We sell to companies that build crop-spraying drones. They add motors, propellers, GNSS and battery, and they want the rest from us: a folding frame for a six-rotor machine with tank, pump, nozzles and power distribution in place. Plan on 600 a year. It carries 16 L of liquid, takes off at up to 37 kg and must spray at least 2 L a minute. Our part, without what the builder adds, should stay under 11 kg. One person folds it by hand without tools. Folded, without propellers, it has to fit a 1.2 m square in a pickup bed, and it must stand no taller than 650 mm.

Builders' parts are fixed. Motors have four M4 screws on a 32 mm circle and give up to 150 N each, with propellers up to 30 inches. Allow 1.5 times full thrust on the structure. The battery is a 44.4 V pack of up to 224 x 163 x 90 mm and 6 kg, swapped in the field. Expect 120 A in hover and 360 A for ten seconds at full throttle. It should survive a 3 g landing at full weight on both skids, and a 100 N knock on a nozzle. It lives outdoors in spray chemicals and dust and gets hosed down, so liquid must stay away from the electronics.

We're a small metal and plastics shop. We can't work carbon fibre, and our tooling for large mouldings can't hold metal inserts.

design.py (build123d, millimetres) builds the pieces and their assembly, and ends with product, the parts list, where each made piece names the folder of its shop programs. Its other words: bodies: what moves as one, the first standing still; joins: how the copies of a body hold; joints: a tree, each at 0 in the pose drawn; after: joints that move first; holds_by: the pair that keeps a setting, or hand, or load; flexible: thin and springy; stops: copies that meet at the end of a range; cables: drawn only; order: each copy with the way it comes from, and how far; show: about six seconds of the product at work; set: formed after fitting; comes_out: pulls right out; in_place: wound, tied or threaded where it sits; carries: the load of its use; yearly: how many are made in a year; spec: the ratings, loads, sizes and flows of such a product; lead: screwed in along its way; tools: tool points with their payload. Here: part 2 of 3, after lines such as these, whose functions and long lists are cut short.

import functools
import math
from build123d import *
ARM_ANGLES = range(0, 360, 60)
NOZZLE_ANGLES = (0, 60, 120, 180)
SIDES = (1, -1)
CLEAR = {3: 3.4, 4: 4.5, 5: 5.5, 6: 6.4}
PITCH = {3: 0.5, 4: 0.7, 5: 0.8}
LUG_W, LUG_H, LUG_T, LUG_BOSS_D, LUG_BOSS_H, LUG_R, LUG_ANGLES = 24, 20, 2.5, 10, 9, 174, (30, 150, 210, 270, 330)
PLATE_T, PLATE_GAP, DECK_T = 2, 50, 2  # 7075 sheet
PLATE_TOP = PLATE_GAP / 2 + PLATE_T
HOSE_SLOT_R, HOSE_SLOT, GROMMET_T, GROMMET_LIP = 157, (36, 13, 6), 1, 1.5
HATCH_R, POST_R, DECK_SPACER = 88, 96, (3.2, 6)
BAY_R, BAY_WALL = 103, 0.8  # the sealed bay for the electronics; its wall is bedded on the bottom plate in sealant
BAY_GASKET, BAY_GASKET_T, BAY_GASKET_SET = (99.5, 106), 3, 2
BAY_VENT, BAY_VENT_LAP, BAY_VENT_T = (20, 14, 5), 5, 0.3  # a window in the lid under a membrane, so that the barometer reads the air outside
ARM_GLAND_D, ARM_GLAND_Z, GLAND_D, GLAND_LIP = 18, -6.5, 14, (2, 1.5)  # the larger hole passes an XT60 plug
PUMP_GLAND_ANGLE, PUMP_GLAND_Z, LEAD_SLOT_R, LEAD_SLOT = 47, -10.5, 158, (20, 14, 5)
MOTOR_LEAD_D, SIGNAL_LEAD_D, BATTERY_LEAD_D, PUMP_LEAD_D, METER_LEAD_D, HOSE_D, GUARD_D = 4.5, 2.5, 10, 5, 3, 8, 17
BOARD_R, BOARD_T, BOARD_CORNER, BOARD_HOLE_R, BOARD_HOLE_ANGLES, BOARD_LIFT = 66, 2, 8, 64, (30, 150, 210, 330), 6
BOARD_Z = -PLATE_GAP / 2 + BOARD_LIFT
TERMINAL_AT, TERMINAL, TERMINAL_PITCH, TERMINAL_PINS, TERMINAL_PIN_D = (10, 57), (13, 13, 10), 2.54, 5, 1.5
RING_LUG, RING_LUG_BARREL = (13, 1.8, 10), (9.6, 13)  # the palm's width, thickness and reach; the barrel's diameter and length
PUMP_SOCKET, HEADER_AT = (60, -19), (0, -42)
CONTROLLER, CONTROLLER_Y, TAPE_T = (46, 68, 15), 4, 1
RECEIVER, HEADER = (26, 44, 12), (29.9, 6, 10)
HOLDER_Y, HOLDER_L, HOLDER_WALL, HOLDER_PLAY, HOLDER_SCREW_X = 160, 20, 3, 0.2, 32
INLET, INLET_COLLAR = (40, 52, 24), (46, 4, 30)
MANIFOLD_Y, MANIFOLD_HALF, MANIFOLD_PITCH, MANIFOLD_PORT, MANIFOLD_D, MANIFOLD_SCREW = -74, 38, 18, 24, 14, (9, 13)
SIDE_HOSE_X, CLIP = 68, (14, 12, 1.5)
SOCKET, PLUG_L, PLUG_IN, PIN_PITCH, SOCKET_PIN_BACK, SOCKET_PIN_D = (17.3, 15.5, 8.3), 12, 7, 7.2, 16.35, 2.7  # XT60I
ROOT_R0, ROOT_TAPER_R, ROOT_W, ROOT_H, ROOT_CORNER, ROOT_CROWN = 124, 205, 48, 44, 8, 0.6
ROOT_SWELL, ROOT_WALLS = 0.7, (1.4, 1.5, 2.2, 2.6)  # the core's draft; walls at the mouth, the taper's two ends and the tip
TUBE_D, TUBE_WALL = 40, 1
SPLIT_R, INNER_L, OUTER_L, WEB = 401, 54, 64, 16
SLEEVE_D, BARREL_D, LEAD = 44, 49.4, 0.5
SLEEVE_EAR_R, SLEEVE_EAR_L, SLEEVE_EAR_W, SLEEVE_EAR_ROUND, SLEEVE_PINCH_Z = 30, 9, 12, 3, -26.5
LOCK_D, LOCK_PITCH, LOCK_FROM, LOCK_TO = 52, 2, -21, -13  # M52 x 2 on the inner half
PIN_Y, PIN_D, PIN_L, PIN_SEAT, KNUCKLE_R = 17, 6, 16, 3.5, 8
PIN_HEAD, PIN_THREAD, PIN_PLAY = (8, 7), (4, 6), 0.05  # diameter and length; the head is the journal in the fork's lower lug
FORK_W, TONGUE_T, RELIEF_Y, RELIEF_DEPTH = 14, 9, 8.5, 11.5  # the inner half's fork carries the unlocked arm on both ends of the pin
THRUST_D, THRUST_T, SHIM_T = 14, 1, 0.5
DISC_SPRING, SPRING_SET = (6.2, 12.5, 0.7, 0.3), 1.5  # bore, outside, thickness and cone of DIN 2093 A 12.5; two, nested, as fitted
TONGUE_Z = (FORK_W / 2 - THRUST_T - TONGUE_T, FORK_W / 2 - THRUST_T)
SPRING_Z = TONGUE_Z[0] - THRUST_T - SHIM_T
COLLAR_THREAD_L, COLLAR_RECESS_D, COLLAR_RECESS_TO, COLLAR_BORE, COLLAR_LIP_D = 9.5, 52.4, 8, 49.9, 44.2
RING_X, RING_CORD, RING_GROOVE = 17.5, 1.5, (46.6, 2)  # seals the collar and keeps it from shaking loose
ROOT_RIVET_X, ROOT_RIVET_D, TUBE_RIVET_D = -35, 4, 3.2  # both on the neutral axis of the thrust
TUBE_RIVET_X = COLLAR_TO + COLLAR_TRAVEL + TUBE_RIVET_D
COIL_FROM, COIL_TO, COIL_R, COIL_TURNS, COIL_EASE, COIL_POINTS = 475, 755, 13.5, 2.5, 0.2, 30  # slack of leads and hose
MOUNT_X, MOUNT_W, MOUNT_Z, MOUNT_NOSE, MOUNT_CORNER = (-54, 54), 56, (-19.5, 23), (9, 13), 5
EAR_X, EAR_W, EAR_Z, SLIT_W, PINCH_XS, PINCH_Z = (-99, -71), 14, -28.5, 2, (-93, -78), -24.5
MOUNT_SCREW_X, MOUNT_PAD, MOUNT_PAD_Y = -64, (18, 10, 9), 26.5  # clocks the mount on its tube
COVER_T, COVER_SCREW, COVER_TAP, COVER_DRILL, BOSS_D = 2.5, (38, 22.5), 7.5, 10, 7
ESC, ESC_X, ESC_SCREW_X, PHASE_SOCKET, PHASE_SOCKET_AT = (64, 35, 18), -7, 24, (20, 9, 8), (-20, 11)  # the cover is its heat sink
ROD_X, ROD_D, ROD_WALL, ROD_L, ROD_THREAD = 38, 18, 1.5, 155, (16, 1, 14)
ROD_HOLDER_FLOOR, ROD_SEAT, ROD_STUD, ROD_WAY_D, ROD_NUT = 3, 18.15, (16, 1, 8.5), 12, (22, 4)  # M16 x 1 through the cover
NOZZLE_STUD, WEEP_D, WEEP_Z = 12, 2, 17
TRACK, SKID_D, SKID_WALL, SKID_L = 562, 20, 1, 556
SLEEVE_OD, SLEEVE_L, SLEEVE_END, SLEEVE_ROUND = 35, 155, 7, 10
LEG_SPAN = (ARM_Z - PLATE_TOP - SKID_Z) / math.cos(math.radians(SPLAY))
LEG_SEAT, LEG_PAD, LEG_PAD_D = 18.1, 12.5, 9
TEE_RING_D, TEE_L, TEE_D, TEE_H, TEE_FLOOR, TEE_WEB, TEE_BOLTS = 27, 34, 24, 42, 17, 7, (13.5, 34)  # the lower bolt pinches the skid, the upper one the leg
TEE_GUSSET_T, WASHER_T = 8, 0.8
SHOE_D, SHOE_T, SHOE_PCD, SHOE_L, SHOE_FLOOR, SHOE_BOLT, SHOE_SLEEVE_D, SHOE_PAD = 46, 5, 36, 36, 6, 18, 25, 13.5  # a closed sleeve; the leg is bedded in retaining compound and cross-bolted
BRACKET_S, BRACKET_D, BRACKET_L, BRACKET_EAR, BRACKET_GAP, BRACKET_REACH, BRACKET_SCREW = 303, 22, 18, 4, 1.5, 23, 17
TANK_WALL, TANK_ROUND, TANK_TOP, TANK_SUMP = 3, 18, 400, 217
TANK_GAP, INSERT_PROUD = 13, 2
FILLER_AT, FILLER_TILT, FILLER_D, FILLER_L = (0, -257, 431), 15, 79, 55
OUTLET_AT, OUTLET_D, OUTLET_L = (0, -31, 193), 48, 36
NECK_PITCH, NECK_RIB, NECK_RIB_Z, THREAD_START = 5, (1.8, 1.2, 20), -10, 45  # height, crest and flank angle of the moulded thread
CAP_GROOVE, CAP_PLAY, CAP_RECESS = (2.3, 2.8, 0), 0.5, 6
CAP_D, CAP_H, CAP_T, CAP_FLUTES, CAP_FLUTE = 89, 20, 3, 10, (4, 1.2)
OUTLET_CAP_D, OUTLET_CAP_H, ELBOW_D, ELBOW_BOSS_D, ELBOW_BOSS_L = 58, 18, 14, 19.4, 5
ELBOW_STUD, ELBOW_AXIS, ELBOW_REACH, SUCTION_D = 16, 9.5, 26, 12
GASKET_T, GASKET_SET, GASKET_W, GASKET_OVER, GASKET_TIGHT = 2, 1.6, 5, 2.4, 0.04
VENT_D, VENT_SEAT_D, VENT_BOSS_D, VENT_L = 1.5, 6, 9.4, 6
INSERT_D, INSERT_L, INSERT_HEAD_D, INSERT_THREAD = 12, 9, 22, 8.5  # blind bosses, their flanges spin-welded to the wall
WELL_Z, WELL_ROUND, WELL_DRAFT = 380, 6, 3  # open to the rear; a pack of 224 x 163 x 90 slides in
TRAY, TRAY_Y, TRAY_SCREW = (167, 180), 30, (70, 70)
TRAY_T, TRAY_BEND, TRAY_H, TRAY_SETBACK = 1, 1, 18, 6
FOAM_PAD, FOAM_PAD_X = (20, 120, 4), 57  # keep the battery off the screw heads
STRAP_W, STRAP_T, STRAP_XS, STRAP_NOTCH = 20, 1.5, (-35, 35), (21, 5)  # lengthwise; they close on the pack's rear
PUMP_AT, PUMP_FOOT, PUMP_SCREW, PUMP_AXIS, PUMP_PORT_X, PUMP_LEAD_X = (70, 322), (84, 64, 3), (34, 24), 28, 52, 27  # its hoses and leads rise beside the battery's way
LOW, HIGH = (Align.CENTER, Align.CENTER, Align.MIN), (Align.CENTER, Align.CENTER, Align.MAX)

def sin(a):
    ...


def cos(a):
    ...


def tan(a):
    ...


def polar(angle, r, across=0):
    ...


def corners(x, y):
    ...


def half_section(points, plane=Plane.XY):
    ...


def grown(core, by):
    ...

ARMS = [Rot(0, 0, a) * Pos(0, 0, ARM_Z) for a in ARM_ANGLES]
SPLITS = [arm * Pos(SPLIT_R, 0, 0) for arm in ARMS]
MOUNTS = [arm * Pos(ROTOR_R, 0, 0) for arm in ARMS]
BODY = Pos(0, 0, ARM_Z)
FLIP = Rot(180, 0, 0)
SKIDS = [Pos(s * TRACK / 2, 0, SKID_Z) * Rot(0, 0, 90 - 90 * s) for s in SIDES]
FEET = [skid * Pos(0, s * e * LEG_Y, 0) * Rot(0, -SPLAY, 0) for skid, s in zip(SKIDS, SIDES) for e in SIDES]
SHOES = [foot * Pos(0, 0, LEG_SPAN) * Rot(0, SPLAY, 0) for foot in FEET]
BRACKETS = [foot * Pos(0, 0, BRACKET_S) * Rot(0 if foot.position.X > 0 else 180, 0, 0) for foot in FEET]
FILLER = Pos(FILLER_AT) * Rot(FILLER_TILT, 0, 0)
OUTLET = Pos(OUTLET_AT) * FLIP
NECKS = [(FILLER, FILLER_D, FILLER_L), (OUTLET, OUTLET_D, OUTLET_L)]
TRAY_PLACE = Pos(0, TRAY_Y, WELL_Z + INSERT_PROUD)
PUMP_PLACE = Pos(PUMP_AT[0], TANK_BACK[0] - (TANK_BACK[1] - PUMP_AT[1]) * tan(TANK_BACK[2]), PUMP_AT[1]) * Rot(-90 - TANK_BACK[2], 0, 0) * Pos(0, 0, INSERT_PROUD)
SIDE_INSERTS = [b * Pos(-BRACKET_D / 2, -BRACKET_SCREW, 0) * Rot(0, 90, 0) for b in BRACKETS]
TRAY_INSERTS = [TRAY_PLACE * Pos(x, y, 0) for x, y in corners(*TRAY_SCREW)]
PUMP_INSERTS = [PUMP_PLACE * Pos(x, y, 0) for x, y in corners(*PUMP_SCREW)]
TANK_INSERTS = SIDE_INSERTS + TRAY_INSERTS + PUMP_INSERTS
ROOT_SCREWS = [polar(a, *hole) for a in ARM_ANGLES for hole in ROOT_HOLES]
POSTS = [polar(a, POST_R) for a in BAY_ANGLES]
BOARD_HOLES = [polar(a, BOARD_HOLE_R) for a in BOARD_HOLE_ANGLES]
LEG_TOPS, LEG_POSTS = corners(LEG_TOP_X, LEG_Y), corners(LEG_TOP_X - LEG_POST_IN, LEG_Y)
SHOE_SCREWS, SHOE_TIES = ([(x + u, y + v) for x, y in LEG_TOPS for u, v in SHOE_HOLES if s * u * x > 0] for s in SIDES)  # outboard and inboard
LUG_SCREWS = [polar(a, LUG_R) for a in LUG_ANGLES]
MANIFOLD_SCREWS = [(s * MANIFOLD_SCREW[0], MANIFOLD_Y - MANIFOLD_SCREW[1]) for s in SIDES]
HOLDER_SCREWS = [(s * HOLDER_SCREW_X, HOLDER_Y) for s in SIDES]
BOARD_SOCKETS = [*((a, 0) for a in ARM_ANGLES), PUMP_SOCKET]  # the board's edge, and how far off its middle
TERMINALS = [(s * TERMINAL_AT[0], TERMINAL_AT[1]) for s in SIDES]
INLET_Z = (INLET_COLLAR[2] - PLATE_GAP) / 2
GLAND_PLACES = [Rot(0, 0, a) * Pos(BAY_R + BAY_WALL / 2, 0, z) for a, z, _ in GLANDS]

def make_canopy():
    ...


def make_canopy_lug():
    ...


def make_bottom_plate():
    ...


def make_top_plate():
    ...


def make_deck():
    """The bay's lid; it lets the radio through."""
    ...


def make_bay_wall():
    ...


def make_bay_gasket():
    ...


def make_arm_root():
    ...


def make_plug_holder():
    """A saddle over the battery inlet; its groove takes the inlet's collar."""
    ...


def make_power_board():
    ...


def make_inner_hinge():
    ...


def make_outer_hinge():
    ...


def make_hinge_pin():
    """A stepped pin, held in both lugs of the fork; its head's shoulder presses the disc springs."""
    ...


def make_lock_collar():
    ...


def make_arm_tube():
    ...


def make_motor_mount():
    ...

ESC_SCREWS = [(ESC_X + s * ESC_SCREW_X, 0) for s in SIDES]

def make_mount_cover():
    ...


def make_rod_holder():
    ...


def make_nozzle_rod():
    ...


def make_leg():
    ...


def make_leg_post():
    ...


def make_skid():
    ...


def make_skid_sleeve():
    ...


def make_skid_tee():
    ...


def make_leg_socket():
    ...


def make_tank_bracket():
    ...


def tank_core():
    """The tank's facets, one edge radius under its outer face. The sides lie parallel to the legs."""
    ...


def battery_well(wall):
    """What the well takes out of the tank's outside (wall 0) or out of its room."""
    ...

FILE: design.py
def tank_body(wall, past=0):
    """The tank's outside (wall 0) or its room, with both necks drawn on by past."""
    shell, well = grown(tank_core(), TANK_ROUND - wall), battery_well(wall)
    with BuildPart() as body:
        add(shell)
        add(well, mode=Mode.SUBTRACT)
        fillet(body.edges(Select.NEW), WELL_ROUND - wall)
        for place, d, long in NECKS:
            with Locations(place * Pos(0, 0, past)):
                Cylinder(d / 2 - wall, long + past, align=HIGH)
        if wall:  # the wall grows round the foot of each neck
            fillet([e for place, d, long in NECKS for e in body.edges() if e.geom_type != GeomType.LINE
                    and all(abs(math.hypot(q.X, q.Y) - d / 2 + wall) < 0.01 and q.Z < -15 for q in (Plane(place).to_local_coords(e @ t) for t in (0, 0.5, 1)))], wall)
    return body.part


def neck_helix(d, high, crest, flank, start_z, turns):
    """The right-hand thread of a neck of diameter d: a ridge that stands high off it, with a flat crest."""
    foot, tip, half = d / 2 - 0.5, d / 2 + high, crest / 2 + (high + 0.5) * tan(flank)
    section = half_section([(foot, -half), (tip, -crest / 2), (tip, crest / 2), (foot, half)], Plane.XZ.shift_origin((0, 0, start_z)))
    with BuildPart() as ridge:
        sweep(section, Edge.make_helix(NECK_PITCH, turns * NECK_PITCH, d / 2, (0, 0, start_z)), is_frenet=True)
    return Rot(0, 0, THREAD_START) * ridge.part


def neck_ribs():
    return [place * neck_helix(d, *NECK_RIB, NECK_RIB_Z, 1.5) for place, d, _ in NECKS]


def make_tank():
    outside, room, ribs = tank_body(0), tank_body(TANK_WALL, 1), neck_ribs()
    with BuildPart() as tank:
        add(outside)
        add(ribs)
        add(room, mode=Mode.SUBTRACT)
        with Locations(*TANK_INSERTS):
            Cylinder(INSERT_D / 2, INSERT_PROUD + INSERT_L, align=HIGH, mode=Mode.SUBTRACT)
    return tank.part


def cap_moulding(outer, high, neck, boss_d, boss_l):
    """A fluted cap, as moulded, over a neck whose mouth is at z = 0."""
    top, (wide, deep), bore = GASKET_SET + CAP_T, CAP_FLUTE, neck / 2 + CAP_PLAY
    with BuildPart() as cap:
        with BuildSketch(Plane.XY.offset(top - high)):
            Circle(outer / 2)
        extrude(amount=high, taper=1)
        fillet(cap.edges().sort_by(Axis.Z)[-1], 1.5)
        with BuildSketch(Plane.XY.offset(top - high)), PolarLocations(outer / 2 + wide - deep + 0.4, CAP_FLUTES):
            Circle(wide)
        extrude(amount=high, taper=-1, mode=Mode.SUBTRACT)
        with Locations((0, 0, GASKET_SET)):
            Cone(bore + high * tan(0.6), bore, high, align=HIGH, mode=Mode.SUBTRACT)
            Cone(boss_d / 2 - 0.1, boss_d / 2 + 0.1, boss_l, align=HIGH)
    return cap.part


def cap_thread(neck):
    """What the lathe takes out of a cap: the gasket's recess, and the thread that runs out into it."""
    turns = [neck_helix(neck, *CAP_GROOVE, NECK_RIB_Z + k * NECK_PITCH, 1) for k in (-2, -1, 0)] + [neck_helix(neck, *CAP_GROOVE, NECK_RIB_Z + NECK_PITCH, 0.5)]
    return [Pos(0, 0, GASKET_SET) * make_ring(neck - 2, neck + 2 * GASKET_OVER, CAP_RECESS, HIGH), *turns]


def filler_moulding():
    shell = cap_moulding(CAP_D, CAP_H, FILLER_D, VENT_BOSS_D, VENT_L)
    with BuildPart() as cap:
        add(shell)
        with Locations((0, 0, GASKET_SET)):
            Cone(VENT_SEAT_D / 2 + 0.06, VENT_SEAT_D / 2, VENT_L, align=HIGH, mode=Mode.SUBTRACT)
        Hole(VENT_D / 2)
    return cap.part


def make_filler_cap():
    shell, cuts = filler_moulding(), cap_thread(FILLER_D)
    with BuildPart() as cap:
        add(shell)
        for cut in cuts:
            add(cut, mode=Mode.SUBTRACT)
    return cap.part


def outlet_moulding():
    return cap_moulding(OUTLET_CAP_D, OUTLET_CAP_H, OUTLET_D, ELBOW_BOSS_D, ELBOW_BOSS_L)


def make_outlet_cap():
    shell, cuts = outlet_moulding(), cap_thread(OUTLET_D)
    with BuildPart() as cap:
        add(shell)
        for cut in cuts:
            add(cut, mode=Mode.SUBTRACT)
        Hole(ELBOW_D / 2)  # M14 x 1.5 for the elbow
    return cap.part


def gasket(d):
    with BuildPart() as ring:
        with BuildSketch():
            Circle(d / 2 + GASKET_OVER + GASKET_TIGHT)
            Circle(d / 2 - GASKET_W, mode=Mode.SUBTRACT)
        extrude(amount=GASKET_T)
    return ring.part


def make_filler_gasket():
    return gasket(FILLER_D)


def make_outlet_gasket():
    return gasket(OUTLET_D)


def tray_section(half, inset):
    """A U that is half wide each way, drawn in by inset; it runs on above the tray's rim."""
    with BuildSketch() as section:
        with Locations((0, inset)):
            Rectangle(2 * (half - inset), 2 * TRAY_H, align=(Align.CENTER, Align.MIN))
        fillet(section.vertices().group_by(Axis.Y)[0], TRAY_BEND + TRAY_T - inset)
    return section.sketch


def make_battery_plate():
    """The well's lining: two sides guide the pack, and the front stops it."""
    x, y, bend = TRAY[0] / 2, TRAY[1] / 2, TRAY_BEND + TRAY_T
    sides, front = (tray_section(half, 0) - tray_section(half, TRAY_T) for half in (x, y))
    with BuildPart() as plate:
        extrude(Plane.XZ.offset(-y) * sides, amount=2 * y - TRAY_SETBACK)
        with BuildPart():
            extrude(Plane.YZ * front, amount=x - TRAY_SETBACK, both=True)
            split(bisect_by=Plane.XZ)
        with Locations((0, bend - y, 0)):
            Box(2 * (x - bend), TRAY_SETBACK, TRAY_T, align=(Align.CENTER, Align.MIN, Align.MIN))
        split(bisect_by=Plane.XY.offset(TRAY_H), keep=Keep.BOTTOM)
        with Locations(*[(across, -y, TRAY_H) for across in STRAP_XS]):
            Box(STRAP_NOTCH[0], TRAY_SETBACK, STRAP_NOTCH[1], align=HIGH, mode=Mode.SUBTRACT)
        with Locations(*corners(*TRAY_SCREW)):
            Hole(CLEAR[5] / 2)
    return plate.part


# ---- Bought parts
def make_screw(d, long, button=True):
    head_d, head_h, key = {3: (5.7, 1.65, 2), 4: (7.6, 2.2, 2.5), 5: (9.5, 2.75, 3), 6: (10.5, 3.3, 4)}[d] if button else {3: (5.5, 3, 2.5), 4: (7, 4, 3), 5: (8.5, 5, 4)}[d]
    with BuildPart() as screw:
        with BuildSketch(Plane.XZ):
            with BuildLine():
                if button:
                    Polyline((0.4 * d, head_h), (0, head_h), (0, -long), (d / 2, -long), (d / 2, 0), (head_d / 2, 0), (head_d / 2, 0.15 * head_h))
                    RadiusArc((head_d / 2, 0.15 * head_h), (0.4 * d, head_h), -head_d / 1.6)
                else:
                    Polyline((0, head_h), (0, -long), (d / 2, -long), (d / 2, 0), (head_d / 2, 0), (head_d / 2, 0.9 * head_h), (0.45 * head_d, head_h), close=True)
            make_face()
        revolve(axis=Axis.Z)
        with BuildSketch(Plane.XY.offset(head_h)):
            RegularPolygon(key / 2, 6, major_radius=False)
        extrude(amount=-0.55 * head_h, mode=Mode.SUBTRACT)
    return screw.part


def make_set_screw():
    with BuildPart() as screw:
        Cylinder(2, 8, align=HIGH)
        with BuildSketch():
            RegularPolygon(1, 6, major_radius=False)
        extrude(amount=-2.5, mode=Mode.SUBTRACT)
    return screw.part


def make_rivet(d, outer_r, inner_r):
    """A dome-head blind rivet as set, through a round wall between those radii."""
    bulb = 0.7 * d
    grip = outer_r - math.sqrt(inner_r ** 2 - bulb ** 2)
    with BuildPart() as rivet:
        with BuildSketch(Plane.XZ):
            with BuildLine():
                Polyline((d / 4, d / 3), (d / 4, -grip - bulb), (d / 2, -grip - bulb), (bulb, -grip - 0.3), (bulb, -grip), (d / 2, -grip), (d / 2, 0), (d, 0), (d, d / 8))
                RadiusArc((d, d / 8), (d / 4, d / 3), -2.5 * d)
            make_face()
        revolve(axis=Axis.Z)
    return rivet.part


def make_disc_spring():
    """At its free height, about its middle."""
    bore, outer, thick, cone = DISC_SPRING
    half = (thick + cone) / 2
    with BuildPart() as spring:
        revolve(half_section([(bore / 2, cone - half), (outer / 2, -half), (outer / 2, half - cone), (bore / 2, half)], Plane.XZ), Axis.Z)
    return spring.part


def make_hexagon(d, flats, high, collar=0.0):
    """A lock nut, or with no collar a tapped spacer."""
    with BuildPart() as nut:
        with BuildSketch():
            RegularPolygon(flats / 2, 6, major_radius=False)
        extrude(amount=high)
        if collar:
            Cylinder(0.46 * flats, high + collar, align=LOW)
        Hole(d / 2)
    return nut.part


def make_ring(bore, outer, high, align=LOW):
    with BuildPart() as ring:
        Cylinder(outer / 2, high, align=align)
        if bore:
            Hole(bore / 2)
    return ring.part


def make_o_ring():
    with BuildPart() as ring:
        Torus((SLEEVE_D + RING_CORD) / 2, RING_CORD / 2)
    return ring.part


def make_block(size, round_=2):
    with BuildPart() as block:
        with BuildSketch():
            RectangleRounded(size[0], size[1], round_)
        extrude(amount=size[2])
    return block.part


def make_bay_vent():
    long, wide, round_ = BAY_VENT
    return make_block((long + 2 * BAY_VENT_LAP, wide + 2 * BAY_VENT_LAP, BAY_VENT_T), round_ + BAY_VENT_LAP)


def make_tank_insert():
    """A polyethylene boss round a brass nut that reaches its face; the two are one solid"""
    with BuildPart() as insert:
        Cylinder(INSERT_D / 2 - 0.05, INSERT_PROUD + INSERT_L, align=HIGH)
        chamfer(insert.edges().sort_by(Axis.Z)[0], 2 * LEAD)
        Cylinder(INSERT_HEAD_D / 2, INSERT_PROUD, align=HIGH)
        Cylinder(2.5, INSERT_THREAD, align=HIGH, mode=Mode.SUBTRACT)
    return insert.part


def make_socket():
    """Keyed socket with two power contacts and one for the signal; its mouth is at x = 0 and faces +x."""
    with BuildPart() as socket:
        Box(*SOCKET, align=(Align.MAX, Align.CENTER, Align.MIN))
        extrude(plug_key(), amount=-PLUG_IN, mode=Mode.SUBTRACT)
    return socket.part


def plug_key():
    with BuildSketch(Plane.YZ) as key:
        with Locations((0, SOCKET[2] / 2)):
            Rectangle(SOCKET[1] - 2, SOCKET[2] - 2)
        chamfer(key.vertices().group_by(Axis.X)[0], 2)
    return key.sketch


def make_plug():
    with BuildPart() as plug:
        Box(PLUG_L, *SOCKET[1:], align=(Align.MIN, Align.CENTER, Align.MIN))
        extrude(plug_key(), amount=-PLUG_IN)
    return plug.part


def make_battery_inlet():
    with BuildPart() as inlet:
        for w, long, h in (INLET, INLET_COLLAR):
            with BuildSketch(Plane.XZ):
                RectangleRounded(w, h, 3)
            extrude(amount=long / 2, both=True)
        with BuildSketch(Plane.XZ.offset(-INLET[1] / 2)):
            RectangleRounded(INLET[0] - 3, INLET[2] - 4, 5)
            with Locations(*[(x, 0) for x, _ in TERMINALS]):
                Circle(6, mode=Mode.SUBTRACT)
        extrude(amount=18, mode=Mode.SUBTRACT)
    return inlet.part


def make_terminal():
    with BuildPart() as terminal:
        Box(*TERMINAL, align=LOW)
        Hole(3)  # M6
    return terminal.part


def make_ring_lug():
    (wide, thick, reach), (d, long) = RING_LUG, RING_LUG_BARREL
    with BuildPart() as lug:
        with BuildSketch():
            Circle(wide / 2)
            Rectangle(wide, reach + 1, align=(Align.CENTER, Align.MIN))
        extrude(amount=thick)
        with Locations(Plane((0, reach, thick - d / 2 - 0.05), z_dir=(0, 1, 0))):
            Cylinder(d / 2, long, align=LOW)
        Hole(CLEAR[6] / 2)
    return lug.part


def make_gland(d, leads):
    """A split rubber gland for a hole of d, along x, as it sits in the bay's wall; it grips each of its leads (y, z, diameter)."""
    lip, thick = GLAND_LIP
    with BuildPart() as gland:
        with BuildSketch(), Locations((-BAY_R - BAY_WALL / 2, 0)):
            for r, mode in ((BAY_WALL + thick, Mode.ADD), (BAY_WALL, Mode.SUBTRACT), (0, Mode.ADD), (-thick, Mode.SUBTRACT)):
                Circle(BAY_R + r, mode=mode)
        extrude(amount=d, both=True)
        Cylinder(d / 2 + lip, d, rotation=(0, 90, 0), mode=Mode.INTERSECT)
        Cylinder(d / 2, 2 * thick, rotation=(0, 90, 0))
        for y, z, lead_d in leads:
            with Locations((0, y, z)):
                Cylinder(lead_d / 2, d, rotation=(0, 90, 0), mode=Mode.SUBTRACT)
    return gland.part


def make_speed_controller():
    case = make_block(ESC)
    with BuildPart() as esc:
        add(case)
        with Locations((*PHASE_SOCKET_AT, ESC[2])):
            Box(*PHASE_SOCKET, align=LOW)
        with Locations((*PHASE_SOCKET_AT, ESC[2] + PHASE_SOCKET[2])), GridLocations(6, 0, 3, 1):
            Cylinder(1.75, PHASE_SOCKET[2] - 1, align=HIGH, mode=Mode.SUBTRACT)
        with Locations(*[(s * ESC_SCREW_X, 0) for s in SIDES]):
            Cylinder(1.5, 7, align=LOW, mode=Mode.SUBTRACT)  # M3
    return esc.part


def make_hose_clip():
    with BuildPart() as clip:
        Box(*CLIP, align=HIGH)
        with Locations((0, 0, -MANIFOLD_D / 2)):
            Cylinder(HOSE_D / 2 + 1.2, CLIP[0] / 2, rotation=(0, 90, 0))
            Box(CLIP[0] / 2, HOSE_D / 2, MANIFOLD_D / 2, align=LOW)
            Cylinder(HOSE_D / 2, CLIP[0], rotation=(0, 90, 0), mode=Mode.SUBTRACT)
            Box(CLIP[0], HOSE_D - 2, HOSE_D, align=HIGH, mode=Mode.SUBTRACT)
    return clip.part


def make_manifold():
    with BuildPart() as manifold:
        for r, mode in ((MANIFOLD_D / 2, Mode.ADD), (4, Mode.SUBTRACT)):
            Cylinder(r, 2 * MANIFOLD_HALF, rotation=(0, 90, 0), mode=mode)
            with Locations(*[(k * MANIFOLD_PITCH, MANIFOLD_PORT / 2, 0) for k in (-1, 0, 1)]):
                Cylinder(r - 0.2 * (mode is Mode.ADD), MANIFOLD_PORT, rotation=(90, 0, 0), mode=mode)
            if mode is Mode.ADD:
                with Locations((0, -MANIFOLD_SCREW[1] + 4, MANIFOLD_D / 2)):
                    Box(2 * MANIFOLD_SCREW[0] + 10, 18, 3, align=HIGH)
        with Locations(*[(s * MANIFOLD_SCREW[0], -MANIFOLD_SCREW[1]) for s in SIDES]):
            Hole(CLEAR[3] / 2)
    return manifold.part


def make_pump():
    with BuildPart() as pump:
        with BuildSketch():
            RectangleRounded(*PUMP_FOOT[:2], 6)
        extrude(amount=PUMP_FOOT[2])
        Box(50, 24, 12, align=LOW)
        with Locations((-8, 0, PUMP_AXIS)):
            Cylinder(18, 80, rotation=(0, 90, 0))
        with BuildSketch(Plane.YZ.offset(PUMP_PORT_X - 22)), Locations((0, PUMP_AXIS)):
            RectangleRounded(38, 44, 8)
        extrude(amount=36)
        with Locations((PUMP_PORT_X, 0, PUMP_AXIS)):
            Cylinder(9, 62, rotation=(90, 0, 0))
            Cylinder(6, 62, rotation=(90, 0, 0), mode=Mode.SUBTRACT)
        with Locations(*corners(*PUMP_SCREW)):
            Cylinder(CLEAR[5] / 2, PUMP_FOOT[2], align=LOW, mode=Mode.SUBTRACT)
    return pump.part


def make_flow_meter():
    with BuildPart() as meter:
        Cylinder(6, 8, align=HIGH)
        Cylinder(8, 42, align=LOW)
        with Locations((0, 0, 19)):
            Cylinder(13, 20, rotation=(0, 90, 0))
        Hole(4)
    return meter.part


def make_elbow():
    with BuildPart() as elbow:
        Cylinder(ELBOW_D / 2, ELBOW_STUD, align=HIGH)
        Cylinder(ELBOW_D / 2 + 2, 2 * ELBOW_AXIS, align=LOW)
        with Locations(Plane((0, 0, ELBOW_AXIS), z_dir=(0, -1, 0))):
            Cylinder(8.5, ELBOW_REACH, align=LOW)
            Cylinder(4, ELBOW_REACH, align=LOW, mode=Mode.SUBTRACT)
        with Locations(Plane((0, -ELBOW_REACH, ELBOW_AXIS), z_dir=(0, 1, 0))):
            Cylinder(SUCTION_D / 2, 15, align=LOW, mode=Mode.SUBTRACT)  # push-in port
        with Locations((0, 0, ELBOW_AXIS + 4.5)):
            Cylinder(4.5, 2 * ELBOW_STUD, align=HIGH, mode=Mode.SUBTRACT)
    return elbow.part


def make_strainer():
    with BuildPart() as strainer:
        Cylinder(ELBOW_D / 2 + 4.5, 28, align=HIGH)
        Cylinder(ELBOW_D / 2, 9, align=HIGH, mode=Mode.SUBTRACT)  # M14 x 1.5: it is the elbow's back nut
        with Locations((0, 0, -9)):
            Cylinder(ELBOW_D / 2 + 2.5, 17, align=HIGH, mode=Mode.SUBTRACT)
        with Locations((0, 0, -17.5)), PolarLocations(ELBOW_D / 2 + 3.5, 6):
            Box(6, 6, 15, mode=Mode.SUBTRACT)
    return strainer.part


def make_nozzle_body():
    with BuildPart() as body:
        revolve(half_section([(0, NOZZLE_STUD), (ROD_THREAD[0] / 2, NOZZLE_STUD), (ROD_THREAD[0] / 2, 0), (11.5, 0), (11.5, -5), (10.5, -6), (10.5, -13), (8.5, -15), (8.5, -24), (8, -24), (8, -34), (0, -34)], Plane.XZ), Axis.Z)
        with Locations(Plane((0, 0, -14), z_dir=(0, -1, 0))):
            Cylinder(7, 14, align=LOW)
        with BuildSketch(Plane((0, -12, -14), z_dir=(0, -1, 0))):  # cap of the anti-drip valve
            Circle(10)
            with PolarLocations(11, 8):
                Circle(2, mode=Mode.SUBTRACT)
        extrude(amount=9)
        Hole(2.5)
        with Locations((0, 0, NOZZLE_STUD)):
            Cylinder(4, 14, align=HIGH, mode=Mode.SUBTRACT)  # push-in port for 8 mm hose
    return body.part


def make_nozzle_cap():
    with BuildPart() as cap:
        revolve(half_section([(8, 9), (11, 9), (12, 7), (12, -2), (9, -6), (4.6, -6), (4.6, -2), (8, -2)], Plane.XZ), Axis.Z)
        with PolarLocations(13.2, 8):
            Cylinder(2, 20, mode=Mode.SUBTRACT)
    return cap.part


def make_nozzle_tip():
    with BuildPart() as tip:
        revolve(half_section([(2, 0), (7.5, 0), (7.5, -2), (4.5, -2), (4.5, -10), (3, -12), (0.6, -12), (0.6, -10), (2, -8)], Plane.XZ), Axis.Z)
        with Locations((0, 0, -12)):
            Box(10, 1, 3, mode=Mode.SUBTRACT)
    return tip.part


def make_grommet(slot):
    with BuildPart() as grommet:
        for z, high, wider in ((-GROMMET_T, GROMMET_T, GROMMET_LIP), (0, PLATE_T, 0), (PLATE_T, GROMMET_T, GROMMET_LIP)):
            with BuildSketch(Plane.XY.offset(z)):
                RectangleRounded(slot[0] + 2 * wider, slot[1] + 2 * wider, slot[2] + wider)
                RectangleRounded(slot[0] - 2 * GROMMET_T, slot[1] - 2 * GROMMET_T, slot[2] - GROMMET_T, mode=Mode.SUBTRACT)
            extrude(amount=high)
    return grommet.part


def make_strap():
    """It runs lengthwise under the tray and through the notch in its front, and lies slack in it without a battery; the rear is at +x."""
    half, notch_z = TRAY[1] / 2, TRAY_H - STRAP_NOTCH[1]
    outside, wall = tray_section(half, -STRAP_T), tray_section(half, 0) - tray_section(half, TRAY_T)
    with BuildPart() as strap:
        extrude(Plane.XZ * outside, amount=STRAP_W / 2, both=True)
        split(bisect_by=Plane.XY.offset(notch_z + STRAP_T), keep=Keep.BOTTOM)
        with BuildPart(mode=Mode.SUBTRACT):
            extrude(Plane.XZ * wall, amount=STRAP_W, both=True)
            Box(TRAY[1], 2 * STRAP_W, TRAY_T, align=LOW)  # the tray's floor runs flat to its rear edge
            split(bisect_by=Plane.XY.offset(notch_z), keep=Keep.BOTTOM)
        with Locations((0, 0, TRAY_T + STRAP_T)):
            Box(TRAY[1] - 2 * (TRAY_T + STRAP_T), STRAP_W, TRAY_H, align=LOW, mode=Mode.SUBTRACT)
        with Locations((TRAY[1] / 8, 0, TRAY_T + STRAP_T)):
            Box(TRAY[1] / 2, STRAP_W, STRAP_T, align=LOW)  # the hook-and-loop overlap
    return strap.part


# ---- Places of the small parts
def at(points, z, turn=Location()):
    return [BODY * Pos(x, y, z) * turn for x, y in points]


NOZZLE_MOUNTS = [m for m, a in zip(MOUNTS, ARM_ANGLES) if a in NOZZLE_ANGLES]
COVER_Z = MOUNT_Z[0] - COVER_T
ROD_Z = COVER_Z - ROD_HOLDER_FLOOR - ROD_L
NOZZLES = [m * Pos(ROD_X, 0, ROD_Z) * Rot(0, 0, -a) for m, a in zip(NOZZLE_MOUNTS, NOZZLE_ANGLES)]
BOARD_TOP = BOARD_Z + BOARD_T
CONTROLLER_Z, PLUG_Z, TERMINAL_TOP = BOARD_TOP + TAPE_T, BOARD_TOP + SOCKET[2] / 2, BOARD_TOP + TERMINAL[2]
SOCKETS = [BODY * Rot(0, 0, a) * Pos(BOARD_R, across, BOARD_TOP) for a, across in BOARD_SOCKETS]
ARM_LEADS = [(PIN_PITCH / 2, 2, MOTOR_LEAD_D), (-PIN_PITCH / 2, 2, MOTOR_LEAD_D), (0, -3.5, SIGNAL_LEAD_D)]  # (y, z, diameter) in their gland
PUMP_LEADS = [(0, PLUG_Z - PUMP_GLAND_Z, PUMP_LEAD_D), (0, 3.5, METER_LEAD_D)]
BAY_GASKET_ZS = (PLATE_GAP / 2 - BAY_GASKET_T, PLATE_TOP + (BAY_GASKET_SET - BAY_GASKET_T) / 2)
DECK_Z, MANIFOLD_Z = PLATE_TOP + BAY_GASKET_SET, -PLATE_TOP - MANIFOLD_D / 2
CLIPS = [*(Pos(s * SIDE_HOSE_X, MANIFOLD_Y / 2) * Rot(0, 0, 90) for s in SIDES), *(Rot(0, 0, a) * Pos(POST_R, across) for a, across in ((60, 0), (120, 0), (60, -MANIFOLD_PITCH)))]
METER = PUMP_PLACE * Pos(PUMP_PORT_X, -31, PUMP_AXIS) * Rot(90, 0, 0)
ELBOW = OUTLET * Pos(0, 0, GASKET_SET + CAP_T)

if __name__ == "__main__":
    root, inner, outer, collar, tube = make_arm_root(), make_inner_hinge(), make_outer_hinge(), make_lock_collar(), make_arm_tube()
    mount, cover, holder, rod, lug, bay_gasket = make_motor_mount(), make_mount_cover(), make_rod_holder(), make_nozzle_rod(), make_canopy_lug(), make_bay_gasket()
    shoe, leg, leg_post, tee, skid, sleeve, bracket = make_leg_socket(), make_leg(), make_leg_post(), make_skid_tee(), make_skid(), make_skid_sleeve(), make_tank_bracket()
    socket, plug, terminal, ring_lug, esc, insert, strap = make_socket(), make_plug(), make_terminal(), make_ring_lug(), make_speed_controller(), make_tank_insert(), make_strap()
    nozzle, nozzle_cap, tip, clip = make_nozzle_body(), make_nozzle_cap(), make_nozzle_tip(), make_hose_clip()
    pin, thrust, shim, spring = make_hinge_pin(), make_ring(PIN_D + 0.1, THRUST_D, THRUST_T), make_ring(PIN_D + 0.1, THRUST_D, SHIM_T), make_disc_spring()
    o_ring, lug_insert, pad, washer = make_o_ring(), make_ring(4, 5, 6, HIGH), make_block(FOAM_PAD), make_ring(4.3, 9, WASHER_T)
    root_rivet, tube_rivet = make_rivet(ROOT_RIVET_D, SLEEVE_D / 2, TUBE_D / 2 - ROOT_WALLS[3]), make_rivet(TUBE_RIVET_D, SLEEVE_D / 2, TUBE_D / 2 - TUBE_WALL)
    post, nut3, nut4, rod_nut = make_hexagon(3, 5.5, PLATE_GAP), make_hexagon(3, 5.5, 2.4, 1.6), make_hexagon(4, 7, 3.2, 1.8), make_hexagon(ROD_STUD[0], *ROD_NUT)
    m3x8, m3x12, m3x16, m4x8, m4x35, m5x8, m5x10, m6x10 = (make_screw(*size) for size in ((3, 8), (3, 12), (3, 16), (4, 8), (4, 35), (5, 8), (5, 10), (6, 10)))
    sleeve_screw, pinch, root_screw, m4x60, m5x16 = (make_screw(*size, button=False) for size in ((3, 12), (3, 14), (4, 8), (4, 60), (5, 16)))
    set_screw, board_spacer, deck_spacer = make_set_screw(), make_ring(3.2, 6, BOARD_LIFT), make_ring(*DECK_SPACER, BAY_GASKET_SET)
    hose_grommet, arm_gland, battery_gland = make_grommet(HOSE_SLOT), make_gland(ARM_GLAND_D, ARM_LEADS), make_gland(GLAND_D, [(0, 0, BATTERY_LEAD_D)])
    assembly = Compound(children=[
        BODY * Pos(0, 0, -PLATE_TOP) * make_bottom_plate(),  # Bottom plate-1
        BODY * Rot(0, 0, PUMP_GLAND_ANGLE) * Pos(LEAD_SLOT_R, 0, -PLATE_TOP) * make_grommet(LEAD_SLOT),  # Grommet-1
        *[BODY * Rot(0, 0, a) * Pos(HOSE_SLOT_R, 0, -PLATE_TOP) * hose_grommet for a in NOZZLE_ANGLES],  # Hose grommet
        BODY * Pos(0, 0, PLATE_GAP / 2) * make_top_plate(),  # Top plate-1
        BODY * make_bay_wall(),  # Bay wall-1
        *[BODY * Pos(0, 0, z) * bay_gasket for z in BAY_GASKET_ZS],  # Bay gasket
        *[BODY * p * arm_gland for p in GLAND_PLACES[:6]],  # Arm gland
        *[BODY * p * battery_gland for p in GLAND_PLACES[6:8]],  # Battery gland
        BODY * GLAND_PLACES[8] * make_gland(ARM_GLAND_D, PUMP_LEADS),  # Pump gland-1
        BODY * GLAND_PLACES[9] * make_gland(GLAND_D, []),  # GNSS gland-1
        BODY * Pos(0, 0, DECK_Z) * make_deck(),  # Deck-1
        BODY * Pos(0, 0, DECK_Z + DECK_T) * make_bay_vent(),  # Bay vent-1
        BODY * make_canopy(),  # Canopy-1
        *[BODY * Rot(0, 0, a) * Pos(LUG_R, 0, -PLATE_GAP / 2) * lug for a in LUG_ANGLES],  # Canopy lug
        *[p * lug_insert for p in at(LUG_SCREWS, -PLATE_GAP / 2, FLIP)],  # Lug insert
        *[p * m4x8 for p in at(LUG_SCREWS, -PLATE_TOP, FLIP)],  # Canopy screw
        *[p * root_screw for p in at(ROOT_SCREWS, -PLATE_TOP, FLIP) + at(ROOT_SCREWS, PLATE_TOP)],  # Root screw
        *[p * post for p in at(POSTS, -PLATE_GAP / 2)],  # Spacer post
        *[p * m3x8 for p in at(POSTS, -PLATE_TOP, FLIP)],  # Post screw
        *[p * deck_spacer for p in at(POSTS, PLATE_TOP)],  # Deck spacer
        *[p * m3x12 for p in at(POSTS, DECK_Z + DECK_T)],  # Deck screw
        BODY * Pos(0, 0, BOARD_Z) * make_power_board(),  # Power board-1
        *[p * board_spacer for p in at(BOARD_HOLES, -PLATE_GAP / 2)],  # Board spacer
        *[p * m3x16 for p in at(BOARD_HOLES, BOARD_TOP)],  # Board screw
        *[p * nut3 for p in at(BOARD_HOLES, -PLATE_TOP, FLIP)],  # Board nut
        *[p * socket for p in SOCKETS],  # Board socket
        *[p * plug for p in SOCKETS],  # Harness plug
        *[p * terminal for p in at(TERMINALS, BOARD_TOP)],  # Board terminal
        *[p * ring_lug for p in at(TERMINALS, TERMINAL_TOP)],  # Battery lug
        *[p * m6x10 for p in at(TERMINALS, TERMINAL_TOP + RING_LUG[1])],  # Terminal screw
        BODY * Pos(*HEADER_AT, BOARD_TOP) * make_block(HEADER, 0.5),  # Controller header-1
        BODY * Pos(0, CONTROLLER_Y, BOARD_TOP) * make_block((CONTROLLER[0] - 6, CONTROLLER[1] - 6, TAPE_T)),  # Controller tape-1
        BODY * Pos(0, CONTROLLER_Y, CONTROLLER_Z) * make_block(CONTROLLER, 4),  # Flight controller-1
        BODY * Pos(0, CONTROLLER_Y, CONTROLLER_Z + CONTROLLER[2]) * make_block(RECEIVER),  # Receiver-1
        BODY * Pos(0, HOLDER_Y, -PLATE_GAP / 2) * make_plug_holder(),  # Plug holder-1
        BODY * Pos(0, HOLDER_Y, INLET_Z) * make_battery_inlet(),  # Battery inlet-1
        BODY * Pos(0, MANIFOLD_Y, MANIFOLD_Z) * make_manifold(),  # Manifold-1
        *[BODY * Pos(0, 0, -PLATE_TOP) * p * clip for p in CLIPS],  # Hose clip

        *[p * m3x12 for p in at(HOLDER_SCREWS, -PLATE_TOP, FLIP) + at(MANIFOLD_SCREWS, -PLATE_TOP - 3, FLIP)],  # Fitting screw
        *[p * nut3 for p in at(HOLDER_SCREWS, HOLDER_WALL - PLATE_GAP / 2) + at(MANIFOLD_SCREWS, -PLATE_GAP / 2)],  # Fitting nut
        *[arm * Pos(ROOT_R0, 0, 0) * root for arm in ARMS],  # Arm root
        *[p * inner for p in SPLITS],  # Inner hinge
        *[p * Pos(SLEEVE_EAR_L / 2 - INNER_L, SLEEVE_EAR_W / 2, SLEEVE_PINCH_Z) * Rot(-90, 0, 0) * sleeve_screw for p in SPLITS],  # Sleeve screw
        *[p * Pos(ROOT_RIVET_X, SLEEVE_D / 2, 0) * Rot(-90, 0, 0) * root_rivet for p in SPLITS],  # Root rivet
        *[p * Pos(0, PIN_Y, SPRING_Z - SPRING_SET) * FLIP * pin for p in SPLITS],  # Hinge pin
        *[p * Pos(0, PIN_Y, z) * thrust for p in SPLITS for z in (TONGUE_Z[1], TONGUE_Z[0] - THRUST_T)],  # Hinge washer
        *[p * Pos(0, PIN_Y, SPRING_Z) * shim for p in SPLITS],  # Hinge shim
        *[p * Pos(0, PIN_Y, SPRING_Z - (SPRING_SET + s * DISC_SPRING[2]) / 2) * FLIP * spring for p in SPLITS for s in SIDES],  # Disc spring
        *[p * outer for p in SPLITS],  # Outer hinge
        *[p * collar for p in SPLITS],  # Lock collar
        *[p * Pos(RING_X, 0, 0) * Rot(0, 90, 0) * o_ring for p in SPLITS],  # Collar seal
        *[p * Pos(WEB, 0, 0) * tube for p in SPLITS],  # Arm tube
        *[p * Pos(TUBE_RIVET_X, -SLEEVE_D / 2, 0) * Rot(90, 0, 0) * tube_rivet for p in SPLITS],  # Tube rivet
        *[p * mount for p in MOUNTS],  # Motor mount
        *[p * Pos(MOUNT_SCREW_X, MOUNT_PAD_Y - 0.1, 0) * Rot(-90, 0, 0) * set_screw for p in MOUNTS],  # Mount screw
        *[p * Pos(x, EAR_W / 2 + 0.1, PINCH_Z) * Rot(-90, 0, 0) * pinch for p in MOUNTS for x in PINCH_XS],  # Pinch screw
        *[p * Pos(0, 0, COVER_Z) * cover for p in MOUNTS],  # Mount cover
        *[p * Pos(x, y, COVER_Z) * FLIP * m3x8 for p in MOUNTS for x, y in corners(*COVER_SCREW)],  # Cover screw
        *[p * Pos(ESC_X, 0, MOUNT_Z[0]) * esc for p in MOUNTS],  # Speed controller
        *[p * Pos(x, y, COVER_Z) * FLIP * m3x8 for p in MOUNTS for x, y in ESC_SCREWS],  # Controller screw
        *[p * Pos(ROD_X, 0, COVER_Z) * holder for p in NOZZLE_MOUNTS],  # Rod holder
        *[p * Pos(ROD_X, 0, MOUNT_Z[0]) * Rot(0, 0, 30) * rod_nut for p in NOZZLE_MOUNTS],  # Rod nut
        *[p * Pos(ROD_X, 0, ROD_Z) * rod for p in NOZZLE_MOUNTS],  # Nozzle rod
        *[p * nozzle for p in NOZZLES],  # Nozzle body
        *[p * Pos(0, 0, -34) * nozzle_cap for p in NOZZLES],  # Nozzle cap
        *[p * Pos(0, 0, -34) * tip for p in NOZZLES],  # Nozzle tip
        *[p * shoe for p in SHOES],  # Leg socket
        *[p * m4x8 for p in at(SHOE_SCREWS, -PLATE_GAP / 2)],  # Socket screw
        *[p * leg_post for p in at(LEG_POSTS, -PLATE_GAP / 2)],  # Leg post
        *[p * m4x60 for p in at(SHOE_TIES, PLATE_TOP)],  # Socket bolt
        *[p * Pos(0, 0, TEE_FLOOR) * leg for p in FEET],  # Leg
        *[p * Pos(0, SHOE_PAD, LEG_SPAN - SHOE_BOLT) * Rot(-90, 0, 0) * m4x35 for p in FEET],  # Leg bolt
        *[p * Pos(0, -SHOE_PAD, LEG_SPAN - SHOE_BOLT) * Rot(90, 0, 0) * nut4 for p in FEET],  # Leg nut
        *[p * tee for p in FEET],  # Skid tee
        *[p * Pos(s * LEG_PAD, 0, z) * Rot(0, s * 90, 0) * washer for p in FEET for s in SIDES for z in TEE_BOLTS],  # Tee washer
        *[p * Pos(LEG_PAD + WASHER_T, 0, z) * Rot(0, 90, 0) * m4x35 for p in FEET for z in TEE_BOLTS],  # Tee bolt
        *[p * Pos(-LEG_PAD - WASHER_T, 0, z) * Rot(0, -90, 0) * nut4 for p in FEET for z in TEE_BOLTS],  # Tee nut
        *[p * skid for p in SKIDS],  # Skid
        *[p * Rot(90 * e, 0, 0) * Pos(0, 0, SKID_L / 2 + SLEEVE_END - SLEEVE_L) * sleeve for p in SKIDS for e in SIDES],  # Skid sleeve
        *[p * bracket for p in BRACKETS],  # Tank bracket
        *[p * Pos(0, 0, 2 * BRACKET_EAR + BRACKET_GAP) * m5x16 for p in SIDE_INSERTS],  # Bracket screw
        make_tank(),  # Tank-1
        *[p * insert for p in TANK_INSERTS],  # Tank insert
        FILLER * make_filler_cap(),  # Filler cap-1
        FILLER * Pos(0, 0, GASKET_SET - GASKET_T) * make_filler_gasket(),  # Filler gasket-1
        FILLER * Pos(0, 0, GASKET_SET) * make_ring(VENT_D, VENT_SEAT_D + 0.5, VENT_L + 3, HIGH),  # Vent valve-1
        OUTLET * make_outlet_cap(),  # Outlet cap-1
        OUTLET * Pos(0, 0, GASKET_SET - GASKET_T) * make_outlet_gasket(),  # Outlet gasket-1
        OUTLET * Pos(0, 0, GASKET_SET - ELBOW_BOSS_L) * make_strainer(),  # Strainer-1
        ELBOW * make_elbow(),  # Outlet elbow-1
        TRAY_PLACE * make_battery_plate(),  # Battery plate-1
        *[p * Pos(0, 0, TRAY_T) * m5x8 for p in TRAY_INSERTS],  # Plate screw
        *[TRAY_PLACE * Pos(x, 0, 0) * Rot(0, 0, 90) * strap for x in STRAP_XS],  # Battery strap
        *[TRAY_PLACE * Pos(s * FOAM_PAD_X, 0, TRAY_T) * pad for s in SIDES],  # Foam pad
        PUMP_PLACE * make_pump(),  # Pump-1
        *[p * Pos(0, 0, PUMP_FOOT[2]) * m5x10 for p in PUMP_INSERTS],  # Pump screw
        METER * make_flow_meter(),  # Flow meter-1
    ])


# ---- The product
def point(place, *xyz):
    return [round(v, 3) for v in (place * Pos(*xyz)).position]


def way(place, *xyz):
    return [round(v, 5) for v in ((place * Pos(*xyz)).position - place.position).normalized()]


def copies(name, last, first=1):
    return [f"{name}-{n}" for n in range(first, last + 1)]


def put(names, direction, travel, place=Location()):
    return {"put": [names] if isinstance(names, str) else names, "from": way(place, *direction), "travel": travel}


def thread(male, d, pitch, start, end):
    return {"male": male, "d": d, "pitch": pitch, "from": start, "to": end}


def stainless(name):
    """A black-oxide A2 fastener. A screw that has no lock nut is set with threadlocker."""
    return {"bought": name, "material": "stainless steel 304", "finish": "blackened steel"}


def run(body, points, radius):
    """A cable's way along straight runs joined by bends of that radius."""
    p = [Vector(v) for v in points]
    out = [(p[0], p[1] - p[0])]
    for a, b, c in zip(p, p[1:], p[2:]):
        u, v = (b - a).normalized(), (c - b).normalized()
        half = u.get_angle(v) / 2
        out.append((b - u * radius * tan(half), u))
        if half > 15:
            out.append((b + (v - u).normalized() * radius * (1 / cos(half) - 1), u + v))
        out.append((b + v * radius * tan(half), v))
    out.append((p[-1], p[-1] - p[-2]))
    return [[body, [round(v, 2) for v in q], [round(v, 4) for v in d.normalized()]] for q, d in out]


def slack_coil(k, start, end):
    """Loose turns in arm k's tube, from lane start (y, z) to lane end. They give the length that the fold takes."""
    (r0, a0), (r1, a1) = ((math.hypot(*p), math.degrees(math.atan2(p[1], p[0]))) for p in (start, end))
    sweep = 360 * COIL_TURNS + (a1 - a0 - 360 * COIL_TURNS + 180) % 360 - 180

    def spot(t):
        edge = min(t, 1 - t)
        swell = sin(90 * min(1, edge / COIL_EASE)) ** 2
        turned = (edge ** 2 / (2 * COIL_EASE) if edge < COIL_EASE else edge - COIL_EASE / 2) / (1 - COIL_EASE)
        r = (r0 + (r1 - r0) * t) * (1 - swell) + COIL_R * swell
        return COIL_FROM + (COIL_TO - COIL_FROM) * t, *polar(a0 + sweep * (turned if t < 0.5 else 1 - turned), r)
    steps = [n / COIL_POINTS for n in range(COIL_POINTS + 1)]
    return [[f"arm {k + 1}", point(ARMS[k], *spot(t)), way(ARMS[k], *(Vector(spot(min(1, t + 1e-4))) - Vector(spot(max(0, t - 1e-4)))))] for t in steps]


def arm_line(k, d, finish, lane, inboard, outboard):
    """A lead or hose from the body along arm k; it crosses the fold in its lane (y, z)."""
    arm, body, end = ARMS[k], f"arm {k + 1}", outboard[0][1:]
    return {"d": d, "finish": finish,
            "through": [*run("frame", [*inboard, point(arm, 300, *lane), point(arm, SPLIT_R - WEB, *lane)], 3.3 * d),
                        [body, point(arm, SPLIT_R + WEB, *lane), way(arm, 1, 0, 0)], *slack_coil(k, lane, end),
                        *run(body, [point(arm, COIL_TO, *end), *(point(MOUNTS[k], *p) for p in outboard)], 3.3 * d)[1:]]}


def harness(k):
    """Minus, plus and signal from the board's socket through the gland to the speed controller."""
    start, lines = BOARD_R + PLUG_L, (("black rubber", (4, 1), (1.5, 1.5), (-4.5, -8)), ("red rubber", (-3.6, 2), (-2.5, 4.6), (4.5, -8)), ("white plastic", (7, -8), (0.5, -3.5), (-9, -4)))
    return [arm_line(k, d, finish, lane, [point(ARMS[k], *p) for p in ((start, y, PLUG_Z), (start + 4.5, y, PLUG_Z), (BAY_R - 7.5, y, ARM_GLAND_Z + z), (BAY_R + 8, y, ARM_GLAND_Z + z), (135, *mid), (215, *mid))],
                     [(ESC_X - ESC[0] / 2, *end)]) for (y, z, d), (finish, mid, lane, end) in zip(ARM_LEADS, lines)]


def fold_guard(k):
    """A braided sleeve that holds the lines together through the fold, and pushes them back into the tube as it shuts."""
    ends = (("frame", -3 * WEB), ("frame", -WEB), (f"arm {k + 1}", WEB), (f"arm {k + 1}", 4 * WEB))
    return {"d": GUARD_D, "finish": "black rubber", "through": [[body, point(SPLITS[k], x, -3, 0), way(ARMS[k], 1, 0, 0)] for body, x in ends]}


def spray_hose(k):
    a = ARM_ANGLES[k]
    side, x = math.copysign(1, cos(a)), -MANIFOLD_PITCH * (a > 90)
    port = [(side * MANIFOLD_HALF, MANIFOLD_Y), (side * SIDE_HOSE_X, MANIFOLD_Y), (side * SIDE_HOSE_X, 0)] if a % 180 == 0 else [(x, MANIFOLD_Y + MANIFOLD_PORT), (x, x * tan(a))]
    inboard = [*(point(BODY, x, y, MANIFOLD_Z) for x, y in port), point(ARMS[k], 142, 0, MANIFOLD_Z), point(ARMS[k], 186, 0, -9), point(ARMS[k], 215, 0, -9)]
    return arm_line(k, HOSE_D, "clear", (-6, -2), inboard, [(ROD_X, 0, 11), (ROD_X, 0, ROD_Z + NOZZLE_STUD)])


def pump_lines():
    """The pump's lead, the meter's lead and the delivery hose; all keep to one side of the battery's way."""
    ray, meter_z, (edge, across) = BODY * Rot(0, 0, PUMP_GLAND_ANGLE), PUMP_GLAND_Z + PUMP_LEADS[1][1], PUMP_SOCKET
    pump_r, meter_r, meter_y = LEAD_SLOT_R - PUMP_LEAD_D / 2, LEAD_SLOT_R + METER_LEAD_D, CONTROLLER_Y + CONTROLLER[1] / 2 - 5
    lead = [point(SOCKETS[-1], PLUG_L, 0, SOCKET[2] / 2), point(ray, across / sin(PUMP_GLAND_ANGLE - edge), 0, PLUG_Z), point(ray, pump_r, 0, PLUG_Z), point(ray, pump_r, 0, -70),
            point(PUMP_PLACE, PUMP_LEAD_X, -110, PUMP_AXIS), point(PUMP_PLACE, PUMP_LEAD_X, -18, PUMP_AXIS)]
    meter = [point(BODY, CONTROLLER[0] / 2, meter_y, meter_z), point(ray, meter_y / sin(PUMP_GLAND_ANGLE), 0, meter_z), point(ray, meter_r, 0, meter_z), point(ray, meter_r, 0, -60),
             point(METER, 24, 0, 80), point(METER, 24, 0, 19), point(METER, 10, 0, 19)]
    hose = [point(METER, 0, 0, 42), point(METER, 0, 0, 100), point(ARMS[1], 215, -MANIFOLD_PITCH, MANIFOLD_Z),
            *(point(BODY, MANIFOLD_PITCH, y, MANIFOLD_Z) for y in (-MANIFOLD_PITCH * tan(15), MANIFOLD_Y + MANIFOLD_PORT))]
    return [{"d": d, "finish": finish, "through": run("frame", points, 3.3 * d)} for d, finish, points in ((PUMP_LEAD_D, "black rubber", lead), (METER_LEAD_D, "grey rubber", meter), (HOSE_D, "clear", hose))]


def avionics_leads(x, finish):
    """One core (supply, signals or ground) from the board's header to the controller, and on to the receiver."""
    header_y, top, side = HEADER_AT[1], CONTROLLER_Z + CONTROLLER[2], -RECEIVER[0] / 2
    ways = ([(x, header_y, BOARD_TOP + HEADER[2]), (x, header_y, top + 14), (x, header_y + 16, top + 14), (x, header_y + 16, top)],
            [(side, x, top + 8), (side - 7, x, top + 8), (side - 7, x, top)])
    return [{"d": 2, "finish": finish, "through": run("frame", [point(BODY, *p) for p in points], 6.5)} for points in ways]


def arm_steps(k):
    n, p = k + 1, ARMS[k]
    drop = [put(f"Rod holder-{n}", DOWN, 15), put(f"Rod nut-{n}", UP, 10), put(f"Nozzle rod-{n}", DOWN, 50), put(f"Nozzle body-{n}", DOWN, 15),
            put(f"Nozzle tip-{n}", DOWN, 15), put(f"Nozzle cap-{n}", DOWN, 30)] if ARM_ANGLES[k] in NOZZLE_ANGLES else []
    return {"group": f"arm {n}", "steps": [
        {"put": [f"Inner hinge-{n}"]}, put(f"Hinge washer-{2 * n - 1}", (0, 1, 0), 20, p), put(f"Outer hinge-{n}", (1, 0, 0), 25, p),
        *(put(name, (0, 1, 0), 20, p) for name in (f"Hinge washer-{2 * n}", f"Hinge shim-{n}", f"Disc spring-{2 * n}", f"Disc spring-{2 * n - 1}")), put(f"Hinge pin-{n}", DOWN, 45),
        {"group": f"collar {n}", "steps": [{"put": [f"Lock collar-{n}"]}, {"put": [f"Collar seal-{n}"], "in_place": "opened"}]},  # sprung into its groove
        put(f"@collar {n}", (1, 0, 0), 90, p),
        put(f"Arm root-{n}", (-1, 0, 0), 50, p), put([f"Root rivet-{n}", f"Sleeve screw-{n}"], (0, 1, 0), 30, p),
        put(f"Arm tube-{n}", (1, 0, 0), 55, p), put(f"Tube rivet-{n}", (0, -1, 0), 12, p),
        put(f"Motor mount-{n}", (1, 0, 0), 55, p), put([f"Mount screw-{n}", *copies("Pinch screw", 2 * n, 2 * n - 1)], (0, 1, 0), 35, p),
        {"group": f"cover {n}", "steps": [{"put": [f"Mount cover-{n}"]}, *drop, put(f"Speed controller-{n}", UP, 15), put(copies("Controller screw", 2 * n, 2 * n - 1), DOWN, 15)]},
        put(f"@cover {n}", DOWN, 30), put(copies("Cover screw", 4 * n, 4 * n - 3), DOWN, 15)]}


def leg_steps(k):
    n, p = k + 1, FEET[k]
    return [put(f"Leg-{n}", DOWN, 40, p), put(f"Leg bolt-{n}", (0, 1, 0), 40, p), put(f"Leg nut-{n}", (0, -1, 0), 15, p), put(f"Tank bracket-{n}", DOWN, 320, p), put(f"Skid tee-{n}", DOWN, 40, p),
            put(copies("Tee washer", 4 * n - 2, 4 * n - 3), (1, 0, 0), 10, p), put(copies("Tee bolt", 2 * n, 2 * n - 1), (1, 0, 0), 40, p),
            put(copies("Tee washer", 4 * n, 4 * n - 1), (-1, 0, 0), 15, p), put(copies("Tee nut", 2 * n, 2 * n - 1), (-1, 0, 0), 15, p)]


UP, DOWN = (0, 0, 1), (0, 0, -1)
SIX, FOUR = range(1, 7), range(1, 5)
THREAD_OFF = LOCK_TO - LOCK_FROM  # four turns free the collar; it slides the rest of its way
UNSCREWED = THREAD_OFF / LOCK_PITCH * 360
CAP_OFF = 4 * 360
BLACK, ANODISED, GREY, NYLON, GREEN = "#2b2b2b paint", "#2b2b2b anodised", "#4c4c4e anodised", "#2e2e2e plastic", "#2f8a1c plastic"

product = {
    "name": "Six-arm folding frame for a 16 L spraying drone",
    "yearly": 600,
    "pieces": {
        "Bottom plate": {"folder": "bottom_plate", "material": "aluminium 7075-T6", "finish": ANODISED},
        "Top plate": {"folder": "top_plate", "material": "aluminium 7075-T6", "finish": ANODISED},
        "Deck": {"folder": "deck", "material": "phenolic laminate", "finish": NYLON},
        "Bay wall": {"folder": "bay_wall", "material": "aluminium 5052-H32", "finish": ANODISED},
        "Bay gasket": {"folder": "bay_gasket", "material": "foam", "finish": "black rubber"},
        "Battery plate": {"folder": "battery_plate", "material": "aluminium 5052-H32", "finish": "#555555 anodised"},
        "Canopy": {"folder": "canopy", "material": "ASA", "finish": "#3f48cc plastic"},
        "Canopy lug": {"folder": "canopy_lug", "material": "ASA", "finish": "#3f48cc plastic"},
        "Plug holder": {"folder": "plug_holder", "material": "PA12", "finish": NYLON},
        "Power board": {"folder": "power_board", "material": "FR4", "finish": "black plastic"},
        "Arm root": {"folder": "arm_root", "material": "aluminium A380", "finish": "#4c4c4e paint"},
        "Inner hinge": {"folder": "inner_hinge", "material": "aluminium 7075-T6", "finish": ANODISED,
                        "threads": [thread(True, LOCK_D, LOCK_PITCH, [LOCK_FROM, 0, 0], [LOCK_TO, 0, 0]),
                                    thread(False, PIN_THREAD[0], PITCH[4], [0, PIN_Y, FORK_W / 2 + PIN_SEAT], [0, PIN_Y, FORK_W / 2 + PIN_SEAT + PIN_THREAD[1]])]},
        "Outer hinge": {"folder": "outer_hinge", "material": "aluminium 7075-T6", "finish": ANODISED},
        "Lock collar": {"folder": "lock_collar", "material": "aluminium 6061-T6", "finish": ANODISED,
                        "threads": [thread(False, LOCK_D, LOCK_PITCH, [LOCK_FROM, 0, 0], [LOCK_FROM + COLLAR_THREAD_L, 0, 0])]},
        "Arm tube": {"folder": "arm_tube", "material": "aluminium 6061-T6", "finish": GREY},
        "Motor mount": {"folder": "motor_mount", "material": "aluminium A380", "finish": BLACK},
        "Mount cover": {"folder": "mount_cover", "material": "aluminium 7075-T6", "finish": ANODISED},
        "Rod holder": {"folder": "rod_holder", "material": "aluminium 6061-T6", "finish": GREY},
        "Nozzle rod": {"folder": "nozzle_rod", "material": "aluminium 6061-T6", "finish": GREY},
        "Leg post": {"folder": "leg_post", "material": "aluminium 6061-T6", "finish": ANODISED},
        "Leg socket": {"folder": "leg_socket", "material": "aluminium A380", "finish": BLACK},
        "Leg": {"folder": "leg", "material": "aluminium 7075-T6", "finish": ANODISED},
        "Skid tee": {"folder": "skid_tee", "material": "PA6-GF30", "finish": NYLON},
        "Skid": {"folder": "skid", "material": "aluminium 6061-T6", "finish": "aluminium"},
        "Skid sleeve": {"folder": "skid_sleeve", "material": "foam", "finish": "#464646 rubber"},
        "Tank bracket": {"folder": "tank_bracket", "material": "aluminium 6061-T6", "finish": ANODISED},
        "Tank": {"folder": "tank", "material": "HDPE", "finish": "#e4e4e4 plastic"},
        "Filler cap": {"folder": "filler_cap", "material": "PP", "finish": NYLON},
        "Outlet cap": {"folder": "outlet_cap", "material": "PP", "finish": "#e4e4e4 plastic"},
        "Filler gasket": {"folder": "filler_gasket", "material": "rubber FKM", "finish": "black rubber"},
        "Outlet gasket": {"folder": "outlet_gasket", "material": "rubber FKM", "finish": "black rubber"},
        "Lug insert": {"bought": "INSERT M4x6"},
        "Canopy screw": stainless("ISO7380 M4x8"),
        # Set at 4.4 N m: friction on the roots' bare pads carries the arm's moment
        "Root screw": {"bought": "ISO4762 M4x8 10.9 black zinc flake with thread lock", "material": "bolt steel 23MnB4", "finish": "blackened steel"},
        "Terminal screw": stainless("ISO7380 M6x10"),
        "Post screw": stainless("ISO7380 M3x8"),
        "Deck screw": stainless("ISO7380 M3x12"),
        "Board screw": stainless("ISO7380 M3x16"),
        "Board nut": stainless("ISO10511 M3"),
        "Fitting screw": stainless("ISO7380 M3x12"),
        "Fitting nut": stainless("ISO10511 M3"),
        "Root rivet": {"bought": "blind rivet ISO 15983 4 x 10, dome head", "material": "stainless steel 304", "finish": "blackened steel", "grams": 1, "set": True},
        "Tube rivet": {"bought": "blind rivet ISO 15983 3.2 x 8, dome head", "material": "stainless steel 304", "finish": "blackened steel", "grams": 0.5, "set": True},
